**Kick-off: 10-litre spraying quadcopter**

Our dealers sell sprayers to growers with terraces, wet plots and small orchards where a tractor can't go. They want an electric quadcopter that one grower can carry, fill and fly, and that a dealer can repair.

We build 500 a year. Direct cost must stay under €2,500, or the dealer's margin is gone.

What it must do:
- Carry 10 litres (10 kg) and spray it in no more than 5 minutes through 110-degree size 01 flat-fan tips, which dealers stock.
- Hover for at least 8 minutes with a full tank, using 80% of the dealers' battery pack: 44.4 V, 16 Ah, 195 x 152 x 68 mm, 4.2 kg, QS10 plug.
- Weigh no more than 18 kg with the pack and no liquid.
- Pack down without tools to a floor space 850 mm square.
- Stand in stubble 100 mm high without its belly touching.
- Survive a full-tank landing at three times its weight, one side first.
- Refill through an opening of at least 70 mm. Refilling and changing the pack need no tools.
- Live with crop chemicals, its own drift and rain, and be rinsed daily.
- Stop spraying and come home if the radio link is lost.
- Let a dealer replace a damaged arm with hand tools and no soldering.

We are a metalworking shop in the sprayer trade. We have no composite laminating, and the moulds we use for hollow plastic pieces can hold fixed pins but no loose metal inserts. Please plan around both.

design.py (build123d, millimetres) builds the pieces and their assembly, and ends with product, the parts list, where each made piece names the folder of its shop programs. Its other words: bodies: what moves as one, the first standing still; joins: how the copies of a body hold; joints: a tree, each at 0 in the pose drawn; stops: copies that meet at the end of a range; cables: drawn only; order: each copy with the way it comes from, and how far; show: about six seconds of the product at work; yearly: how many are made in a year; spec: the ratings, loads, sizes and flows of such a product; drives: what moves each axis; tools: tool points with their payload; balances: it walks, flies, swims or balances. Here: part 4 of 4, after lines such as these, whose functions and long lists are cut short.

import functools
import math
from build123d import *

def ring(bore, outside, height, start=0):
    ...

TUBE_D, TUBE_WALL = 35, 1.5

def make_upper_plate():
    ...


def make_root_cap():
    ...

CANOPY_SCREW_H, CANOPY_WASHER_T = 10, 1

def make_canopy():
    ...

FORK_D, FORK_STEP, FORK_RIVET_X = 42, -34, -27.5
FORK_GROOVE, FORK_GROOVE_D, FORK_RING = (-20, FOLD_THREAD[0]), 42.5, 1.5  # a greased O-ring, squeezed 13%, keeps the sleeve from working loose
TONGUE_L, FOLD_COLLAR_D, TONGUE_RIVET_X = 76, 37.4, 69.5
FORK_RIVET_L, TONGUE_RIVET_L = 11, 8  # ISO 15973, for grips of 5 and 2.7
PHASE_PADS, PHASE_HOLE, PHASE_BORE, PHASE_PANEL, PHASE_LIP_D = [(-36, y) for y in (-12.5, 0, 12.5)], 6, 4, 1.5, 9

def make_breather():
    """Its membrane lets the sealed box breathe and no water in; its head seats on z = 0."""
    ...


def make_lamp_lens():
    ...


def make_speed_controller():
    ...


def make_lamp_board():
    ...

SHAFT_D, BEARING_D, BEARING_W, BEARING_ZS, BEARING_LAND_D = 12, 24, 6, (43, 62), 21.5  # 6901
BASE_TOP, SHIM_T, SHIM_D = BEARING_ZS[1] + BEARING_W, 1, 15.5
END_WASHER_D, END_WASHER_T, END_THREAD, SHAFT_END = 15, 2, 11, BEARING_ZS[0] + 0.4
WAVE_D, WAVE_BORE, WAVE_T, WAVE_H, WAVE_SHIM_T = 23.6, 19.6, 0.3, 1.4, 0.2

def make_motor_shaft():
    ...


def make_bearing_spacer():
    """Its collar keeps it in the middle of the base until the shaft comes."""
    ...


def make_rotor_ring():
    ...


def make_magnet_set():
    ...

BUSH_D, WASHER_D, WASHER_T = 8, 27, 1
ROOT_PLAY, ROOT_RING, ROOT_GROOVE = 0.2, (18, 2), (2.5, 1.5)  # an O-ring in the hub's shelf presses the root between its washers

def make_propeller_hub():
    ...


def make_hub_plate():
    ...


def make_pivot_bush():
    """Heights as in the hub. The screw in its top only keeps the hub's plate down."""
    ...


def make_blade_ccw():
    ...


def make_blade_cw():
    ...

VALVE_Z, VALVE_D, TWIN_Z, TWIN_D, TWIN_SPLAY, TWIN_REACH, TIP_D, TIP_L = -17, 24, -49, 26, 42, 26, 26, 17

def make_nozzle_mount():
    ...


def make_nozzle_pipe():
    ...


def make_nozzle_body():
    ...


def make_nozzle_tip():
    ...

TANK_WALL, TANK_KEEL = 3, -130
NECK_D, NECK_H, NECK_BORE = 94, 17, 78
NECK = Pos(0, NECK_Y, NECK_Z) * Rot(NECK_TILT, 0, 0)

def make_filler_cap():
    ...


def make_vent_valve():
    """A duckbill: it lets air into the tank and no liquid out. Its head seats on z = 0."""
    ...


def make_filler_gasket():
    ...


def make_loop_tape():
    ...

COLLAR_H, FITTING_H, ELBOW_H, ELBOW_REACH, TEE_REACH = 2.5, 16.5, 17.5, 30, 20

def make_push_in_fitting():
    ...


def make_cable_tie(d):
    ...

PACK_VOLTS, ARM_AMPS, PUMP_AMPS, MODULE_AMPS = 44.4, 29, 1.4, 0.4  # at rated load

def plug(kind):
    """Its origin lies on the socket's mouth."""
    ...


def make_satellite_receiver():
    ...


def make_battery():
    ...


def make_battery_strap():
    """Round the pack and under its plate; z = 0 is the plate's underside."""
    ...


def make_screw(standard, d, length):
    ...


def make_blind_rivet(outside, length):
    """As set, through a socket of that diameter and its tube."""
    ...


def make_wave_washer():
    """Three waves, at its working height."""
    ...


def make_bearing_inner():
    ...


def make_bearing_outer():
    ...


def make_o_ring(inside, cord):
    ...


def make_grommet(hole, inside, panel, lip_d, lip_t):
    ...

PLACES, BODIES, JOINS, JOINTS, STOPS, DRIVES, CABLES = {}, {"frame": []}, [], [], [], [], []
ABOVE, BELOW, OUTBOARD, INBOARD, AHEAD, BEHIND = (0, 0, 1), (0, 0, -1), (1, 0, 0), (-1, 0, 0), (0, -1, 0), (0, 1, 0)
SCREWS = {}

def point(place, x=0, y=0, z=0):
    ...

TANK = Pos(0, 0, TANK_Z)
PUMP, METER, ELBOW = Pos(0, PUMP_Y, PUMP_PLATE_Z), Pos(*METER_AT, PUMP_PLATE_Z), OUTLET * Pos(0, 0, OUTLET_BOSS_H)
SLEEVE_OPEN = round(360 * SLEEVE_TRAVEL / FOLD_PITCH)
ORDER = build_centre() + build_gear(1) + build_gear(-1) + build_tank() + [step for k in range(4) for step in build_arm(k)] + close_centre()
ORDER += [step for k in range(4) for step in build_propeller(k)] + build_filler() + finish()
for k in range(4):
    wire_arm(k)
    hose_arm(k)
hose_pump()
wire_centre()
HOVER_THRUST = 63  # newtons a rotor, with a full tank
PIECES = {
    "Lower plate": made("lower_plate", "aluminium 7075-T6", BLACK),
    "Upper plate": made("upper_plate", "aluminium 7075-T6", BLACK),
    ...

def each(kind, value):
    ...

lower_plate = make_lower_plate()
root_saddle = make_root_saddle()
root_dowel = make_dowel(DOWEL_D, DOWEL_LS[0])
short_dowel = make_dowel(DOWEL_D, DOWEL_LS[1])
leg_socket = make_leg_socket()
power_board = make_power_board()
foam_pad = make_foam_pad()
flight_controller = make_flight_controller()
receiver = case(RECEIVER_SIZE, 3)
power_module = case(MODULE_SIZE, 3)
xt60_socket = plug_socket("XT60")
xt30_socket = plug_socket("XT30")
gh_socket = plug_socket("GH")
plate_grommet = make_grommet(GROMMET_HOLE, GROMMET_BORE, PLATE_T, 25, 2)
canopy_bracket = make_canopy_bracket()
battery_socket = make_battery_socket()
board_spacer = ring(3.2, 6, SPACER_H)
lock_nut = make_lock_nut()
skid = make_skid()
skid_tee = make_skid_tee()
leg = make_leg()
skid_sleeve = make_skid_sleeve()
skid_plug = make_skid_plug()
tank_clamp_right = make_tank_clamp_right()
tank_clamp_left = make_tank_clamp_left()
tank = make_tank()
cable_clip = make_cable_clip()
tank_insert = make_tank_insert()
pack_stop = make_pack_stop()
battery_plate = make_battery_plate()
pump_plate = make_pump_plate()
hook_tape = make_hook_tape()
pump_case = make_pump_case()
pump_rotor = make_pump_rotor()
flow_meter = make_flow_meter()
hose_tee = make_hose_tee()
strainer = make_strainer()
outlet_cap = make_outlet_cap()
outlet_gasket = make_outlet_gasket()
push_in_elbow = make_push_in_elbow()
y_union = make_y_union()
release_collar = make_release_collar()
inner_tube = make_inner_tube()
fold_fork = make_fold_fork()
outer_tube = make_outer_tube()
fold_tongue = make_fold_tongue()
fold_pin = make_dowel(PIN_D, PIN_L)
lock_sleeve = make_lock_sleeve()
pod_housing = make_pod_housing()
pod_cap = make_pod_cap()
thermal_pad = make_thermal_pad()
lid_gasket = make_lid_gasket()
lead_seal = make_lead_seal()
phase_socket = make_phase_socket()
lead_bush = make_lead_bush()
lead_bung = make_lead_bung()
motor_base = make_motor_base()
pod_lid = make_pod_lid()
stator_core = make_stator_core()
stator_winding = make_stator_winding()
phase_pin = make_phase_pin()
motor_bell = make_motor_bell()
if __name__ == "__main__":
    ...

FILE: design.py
    motor_shaft = make_motor_shaft()
    rotor_ring = make_rotor_ring()
    magnet_set = make_magnet_set()
    bearing_outer_ring = make_bearing_outer()
    bearing_inner_ring = make_bearing_inner()
    phase_grommet = make_grommet(PHASE_HOLE, PHASE_BORE, PHASE_PANEL, PHASE_LIP_D, 1.5)
    breather = make_breather()
    bearing_spacer = make_bearing_spacer()
    seat_shim = ring(20, BEARING_D - 0.2, WAVE_SHIM_T)
    wave_washer = make_wave_washer()
    shim = ring(SHAFT_D, SHIM_D, SHIM_T)
    end_washer = ring(5.3, END_WASHER_D, END_WASHER_T)
    speed_controller = make_speed_controller()
    fork_rivet = make_blind_rivet(FORK_D, FORK_RIVET_L)
    sleeve_ring = make_o_ring(FORK_GROOVE_D, FORK_RING)
    tongue_rivet = make_blind_rivet(FOLD_COLLAR_D, TONGUE_RIVET_L)
    lamp_board = make_lamp_board()
    lamp_lens = make_lamp_lens()
    nozzle_mount = make_nozzle_mount()
    push_in_fitting = make_push_in_fitting()
    nozzle_pipe = make_nozzle_pipe()

    nozzle_body = make_nozzle_body()
    nozzle_tip = make_nozzle_tip()
    root_cap = make_root_cap()
    xt60_plug = plug("XT60")
    xt30_plug = plug("XT30")
    gh_plug = plug("GH")
    upper_plate = make_upper_plate()
    satellite_receiver = make_satellite_receiver()
    canopy = make_canopy()
    canopy_washer = ring(3, 7, CANOPY_WASHER_T)
    propeller_hub = make_propeller_hub()
    pivot_bush = make_pivot_bush()
    pivot_washer = ring(BUSH_D + 0.2, WASHER_D, WASHER_T)
    blade_clockwise = make_blade_cw()
    root_ring = make_o_ring(*ROOT_RING)
    hub_plate = make_hub_plate()
    blade_anticlockwise = make_blade_ccw()
    filler_cap = make_filler_cap()
    filler_gasket = make_filler_gasket()
    vent_valve = make_vent_valve()
    cable_tie = make_cable_tie(TUBE_D)
    collar_tie = make_cable_tie(FOLD_COLLAR_D)
    loop_tape = make_loop_tape()
    battery = make_battery()
    battery_strap = make_battery_strap()
    battery_plug = plug("QS10")
    screws = {name: make_screw(*size) for name, size in SCREWS.items()}
    assembly = Compound(children=[
        *[place * lower_plate for place in PLACES["Lower plate"]],  # Lower plate
        *[place * root_saddle for place in PLACES["Root saddle"]],  # Root saddle
        *[place * root_dowel for place in PLACES["Root dowel"]],  # Root dowel
        *[place * short_dowel for place in PLACES["Short dowel"]],  # Short dowel
        *[place * leg_socket for place in PLACES["Leg socket"]],  # Leg socket
        *[place * power_board for place in PLACES["Power board"]],  # Power board
        *[place * foam_pad for place in PLACES["Foam pad"]],  # Foam pad
        *[place * flight_controller for place in PLACES["Flight controller"]],  # Flight controller
        *[place * receiver for place in PLACES["Receiver"]],  # Receiver
        *[place * power_module for place in PLACES["Power module"]],  # Power module
        *[place * xt60_socket for place in PLACES["XT60 socket"]],  # XT60 socket
        *[place * xt30_socket for place in PLACES["XT30 socket"]],  # XT30 socket
        *[place * gh_socket for place in PLACES["GH socket"]],  # GH socket
        *[place * plate_grommet for place in PLACES["Plate grommet"]],  # Plate grommet
        *[place * canopy_bracket for place in PLACES["Canopy bracket"]],  # Canopy bracket
        *[place * battery_socket for place in PLACES["Battery socket"]],  # Battery socket
        *[place * board_spacer for place in PLACES["Board spacer"]],  # Board spacer
        *[place * lock_nut for place in PLACES["Lock nut"]],  # Lock nut
        *[place * skid for place in PLACES["Skid"]],  # Skid
        *[place * skid_tee for place in PLACES["Skid tee"]],  # Skid tee
        *[place * leg for place in PLACES["Leg"]],  # Leg
        *[place * skid_sleeve for place in PLACES["Skid sleeve"]],  # Skid sleeve
        *[place * skid_plug for place in PLACES["Skid plug"]],  # Skid plug
        *[place * tank_clamp_right for place in PLACES["Tank clamp right"]],  # Tank clamp right
        *[place * tank_clamp_left for place in PLACES["Tank clamp left"]],  # Tank clamp left
        *[place * tank for place in PLACES["Tank"]],  # Tank
        *[place * cable_clip for place in PLACES["Cable clip"]],  # Cable clip
        *[place * tank_insert for place in PLACES["Tank insert"]],  # Tank insert
        *[place * pack_stop for place in PLACES["Pack stop"]],  # Pack stop
        *[place * battery_plate for place in PLACES["Battery plate"]],  # Battery plate
        *[place * pump_plate for place in PLACES["Pump plate"]],  # Pump plate
        *[place * hook_tape for place in PLACES["Hook tape"]],  # Hook tape
        *[place * pump_case for place in PLACES["Pump case"]],  # Pump case
        *[place * pump_rotor for place in PLACES["Pump rotor"]],  # Pump rotor
        *[place * flow_meter for place in PLACES["Flow meter"]],  # Flow meter
        *[place * hose_tee for place in PLACES["Hose tee"]],  # Hose tee
        *[place * strainer for place in PLACES["Strainer"]],  # Strainer
        *[place * outlet_cap for place in PLACES["Outlet cap"]],  # Outlet cap
        *[place * outlet_gasket for place in PLACES["Outlet gasket"]],  # Outlet gasket
        *[place * push_in_elbow for place in PLACES["Push-in elbow"]],  # Push-in elbow
        *[place * y_union for place in PLACES["Y union"]],  # Y union
        *[place * release_collar for place in PLACES["Release collar"]],  # Release collar
        *[place * inner_tube for place in PLACES["Inner tube"]],  # Inner tube
        *[place * fold_fork for place in PLACES["Fold fork"]],  # Fold fork
        *[place * outer_tube for place in PLACES["Outer tube"]],  # Outer tube
        *[place * fold_tongue for place in PLACES["Fold tongue"]],  # Fold tongue
        *[place * fold_pin for place in PLACES["Fold pin"]],  # Fold pin
        *[place * lock_sleeve for place in PLACES["Lock sleeve"]],  # Lock sleeve
        *[place * pod_housing for place in PLACES["Pod housing"]],  # Pod housing
        *[place * pod_cap for place in PLACES["Pod cap"]],  # Pod cap
        *[place * thermal_pad for place in PLACES["Thermal pad"]],  # Thermal pad
        *[place * lid_gasket for place in PLACES["Lid gasket"]],  # Lid gasket
        *[place * lead_seal for place in PLACES["Lead seal"]],  # Lead seal
        *[place * phase_socket for place in PLACES["Phase socket"]],  # Phase socket
        *[place * lead_bush for place in PLACES["Lead bush"]],  # Lead bush
        *[place * lead_bung for place in PLACES["Lead bung"]],  # Lead bung
        *[place * motor_base for place in PLACES["Motor base"]],  # Motor base
        *[place * pod_lid for place in PLACES["Pod lid"]],  # Pod lid
        *[place * stator_core for place in PLACES["Stator core"]],  # Stator core
        *[place * stator_winding for place in PLACES["Stator winding"]],  # Stator winding
        *[place * phase_pin for place in PLACES["Phase pin"]],  # Phase pin
        *[place * motor_bell for place in PLACES["Motor bell"]],  # Motor bell
        *[place * motor_shaft for place in PLACES["Motor shaft"]],  # Motor shaft
        *[place * rotor_ring for place in PLACES["Rotor ring"]],  # Rotor ring
        *[place * magnet_set for place in PLACES["Magnet set"]],  # Magnet set
        *[place * bearing_outer_ring for place in PLACES["Bearing outer ring"]],  # Bearing outer ring
        *[place * bearing_inner_ring for place in PLACES["Bearing inner ring"]],  # Bearing inner ring
        *[place * phase_grommet for place in PLACES["Phase grommet"]],  # Phase grommet
        *[place * breather for place in PLACES["Breather"]],  # Breather
        *[place * bearing_spacer for place in PLACES["Bearing spacer"]],  # Bearing spacer
        *[place * seat_shim for place in PLACES["Seat shim"]],  # Seat shim
        *[place * wave_washer for place in PLACES["Wave washer"]],  # Wave washer
        *[place * shim for place in PLACES["Shim"]],  # Shim
        *[place * end_washer for place in PLACES["End washer"]],  # End washer
        *[place * speed_controller for place in PLACES["Speed controller"]],  # Speed controller
        *[place * fork_rivet for place in PLACES["Fork rivet"]],  # Fork rivet
        *[place * sleeve_ring for place in PLACES["Sleeve ring"]],  # Sleeve ring
        *[place * tongue_rivet for place in PLACES["Tongue rivet"]],  # Tongue rivet
        *[place * lamp_board for place in PLACES["Lamp board"]],  # Lamp board
        *[place * lamp_lens for place in PLACES["Lamp lens"]],  # Lamp lens
        *[place * nozzle_mount for place in PLACES["Nozzle mount"]],  # Nozzle mount
        *[place * push_in_fitting for place in PLACES["Push-in fitting"]],  # Push-in fitting
        *[place * nozzle_pipe for place in PLACES["Nozzle pipe"]],  # Nozzle pipe
        *[place * nozzle_body for place in PLACES["Nozzle body"]],  # Nozzle body
        *[place * nozzle_tip for place in PLACES["Nozzle tip"]],  # Nozzle tip
        *[place * root_cap for place in PLACES["Root cap"]],  # Root cap
        *[place * xt60_plug for place in PLACES["XT60 plug"]],  # XT60 plug
        *[place * xt30_plug for place in PLACES["XT30 plug"]],  # XT30 plug
        *[place * gh_plug for place in PLACES["GH plug"]],  # GH plug
        *[place * upper_plate for place in PLACES["Upper plate"]],  # Upper plate
        *[place * satellite_receiver for place in PLACES["Satellite receiver"]],  # Satellite receiver
        *[place * canopy for place in PLACES["Canopy"]],  # Canopy
        *[place * canopy_washer for place in PLACES["Canopy washer"]],  # Canopy washer
        *[place * propeller_hub for place in PLACES["Propeller hub"]],  # Propeller hub
        *[place * pivot_bush for place in PLACES["Pivot bush"]],  # Pivot bush
        *[place * pivot_washer for place in PLACES["Pivot washer"]],  # Pivot washer
        *[place * blade_clockwise for place in PLACES["Blade clockwise"]],  # Blade clockwise
        *[place * root_ring for place in PLACES["Root ring"]],  # Root ring
        *[place * hub_plate for place in PLACES["Hub plate"]],  # Hub plate
        *[place * blade_anticlockwise for place in PLACES["Blade anticlockwise"]],  # Blade anticlockwise
        *[place * filler_cap for place in PLACES["Filler cap"]],  # Filler cap
        *[place * filler_gasket for place in PLACES["Filler gasket"]],  # Filler gasket
        *[place * vent_valve for place in PLACES["Vent valve"]],  # Vent valve
        *[place * cable_tie for place in PLACES["Cable tie"]],  # Cable tie
        *[place * collar_tie for place in PLACES["Collar tie"]],  # Collar tie
        *[place * loop_tape for place in PLACES["Loop tape"]],  # Loop tape
        *[place * battery for place in PLACES["Battery"]],  # Battery
        *[place * battery_strap for place in PLACES["Battery strap"]],  # Battery strap
        *[place * battery_plug for place in PLACES["Battery plug"]],  # Battery plug
        *[place * screws["Cap screw M3x10"] for place in PLACES["Cap screw M3x10"]],  # Cap screw M3x10
        *[place * screws["Cap screw M3x14"] for place in PLACES["Cap screw M3x14"]],  # Cap screw M3x14
        *[place * screws["Cap screw M3x16"] for place in PLACES["Cap screw M3x16"]],  # Cap screw M3x16
        *[place * screws["Cap screw M3x20"] for place in PLACES["Cap screw M3x20"]],  # Cap screw M3x20
        *[place * screws["Cap screw M3x25"] for place in PLACES["Cap screw M3x25"]],  # Cap screw M3x25
        *[place * screws["Cap screw M4x20"] for place in PLACES["Cap screw M4x20"]],  # Cap screw M4x20
        *[place * screws["Button screw M2.5x8"] for place in PLACES["Button screw M2.5x8"]],  # Button screw M2.5x8
        *[place * screws["Button screw M3x6"] for place in PLACES["Button screw M3x6"]],  # Button screw M3x6
        *[place * screws["Button screw M3x8"] for place in PLACES["Button screw M3x8"]],  # Button screw M3x8
        *[place * screws["Button screw M3x30"] for place in PLACES["Button screw M3x30"]],  # Button screw M3x30
        *[place * screws["Button screw M4x8"] for place in PLACES["Button screw M4x8"]],  # Button screw M4x8
        *[place * screws["Button screw M4x10"] for place in PLACES["Button screw M4x10"]],  # Button screw M4x10
        *[place * screws["Button screw M4x16"] for place in PLACES["Button screw M4x16"]],  # Button screw M4x16
        *[place * screws["Button screw M5x12"] for place in PLACES["Button screw M5x12"]],  # Button screw M5x12
    ])

product = {
    "name": "Crop spraying quadcopter, 10 litres",
    "yearly": 500,
    "balances": True,
    "pieces": PIECES,
    "bodies": BODIES,
    "joins": JOINS,
    "joints": JOINTS,
    "stops": STOPS,
    "drives": DRIVES,
    "tools": [{"on": "Tank-1", "at": point(TANK, y=-20, z=TANK_KEEL / 2), "payload_kg": 10}],
    # Rails: 44.4 V, 118 A rated and 242 A peak, from the 12S pack (6 AWG) through one QS10 anti-spark plug to the power board (two 8 AWG leads a pole);
    #   44.4 V, 29 A rated and 60 A peak, to each speed controller (XT60, 12 AWG through its arm); 44.4 V, fused 5 A, to the pump and to the power module (XT30, 20 AWG);
    #   12 V 0.6 A and 3.3 V on each speed controller; 5 V 3 A from the power module to the flight controller, which feeds its sensors.
    # Motors: 0.087 N m/A. Each plugs into its pod's speed controller (three bullet pins), which commutates it without sensors, trips pulse by pulse at 60 A on its shunts,
    #   derates on its thermistor and watches the rail; its pulse comes from the flight controller by way of the power board.
    # Pump: its own controller, with a pulse lead from the power board. Lamps: 12 V from the speed controller, fused. There are no brakes or encoders.
    # Sensors: flow meter, satellite receiver with compass and radio receiver, each on a lead of its own to the flight controller.
    # Spray: eight 110-01 tips take 2.7 L/min at 2.2 bar, where they meet the pump's curve; their anti-drip valves shut when the pump stops.
    # Stop: the transmitter's kill switch ends the pulses, and so does the flight controller once the machine has landed or tipped over; pulling the QS10 plug cuts every rail.
    #   On a lost link the flight controller stops the pump, hovers, flies home, lands and then stops the rotors.
    "cables": CABLES,
    "order": ORDER,
    "show": [
        {"move": {**each("sleeve", SLEEVE_OPEN), **each("blade A", 90), **each("blade B", 90)}, "seconds": 0.6},
        {"move": each("fold", 100), "seconds": 1},
        {"move": each("fold", 0), "seconds": 1},
        {"move": {**each("sleeve", 0), **each("blade A", 0), **each("blade B", 0)}, "seconds": 0.6},
        {"light": True, "move": {**each("rotor", 1800), "pump shaft": 1800}, "seconds": 3, "steady": True},
    ],
    "spec": {
        "grams": 15000,  # an estimate, with the pack and an empty tank
        "volts": PACK_VOLTS,
        "loads": [{"on": f"Propeller hub-{k + 1}", "newtons": HOVER_THRUST, "way": list(ABOVE)} for k in range(4)],
        "flows": [
            {"of": "water", "bar": 0.02, "in": point(TANK * NECK, NECK_BORE / 4, 0, NECK_H / 2), "out": point(ELBOW, ELBOW_REACH - 25, 0, ELBOW_H), "bore": 8},
            *({"of": "water", "bar": 3.5, "in": point(PLACES["Push-in fitting"][0], z=1), "out": point(tip, z=TIP_L - 4), "bore": 1} for tip in PLACES["Nozzle tip"][:2]),
        ],
    },
}
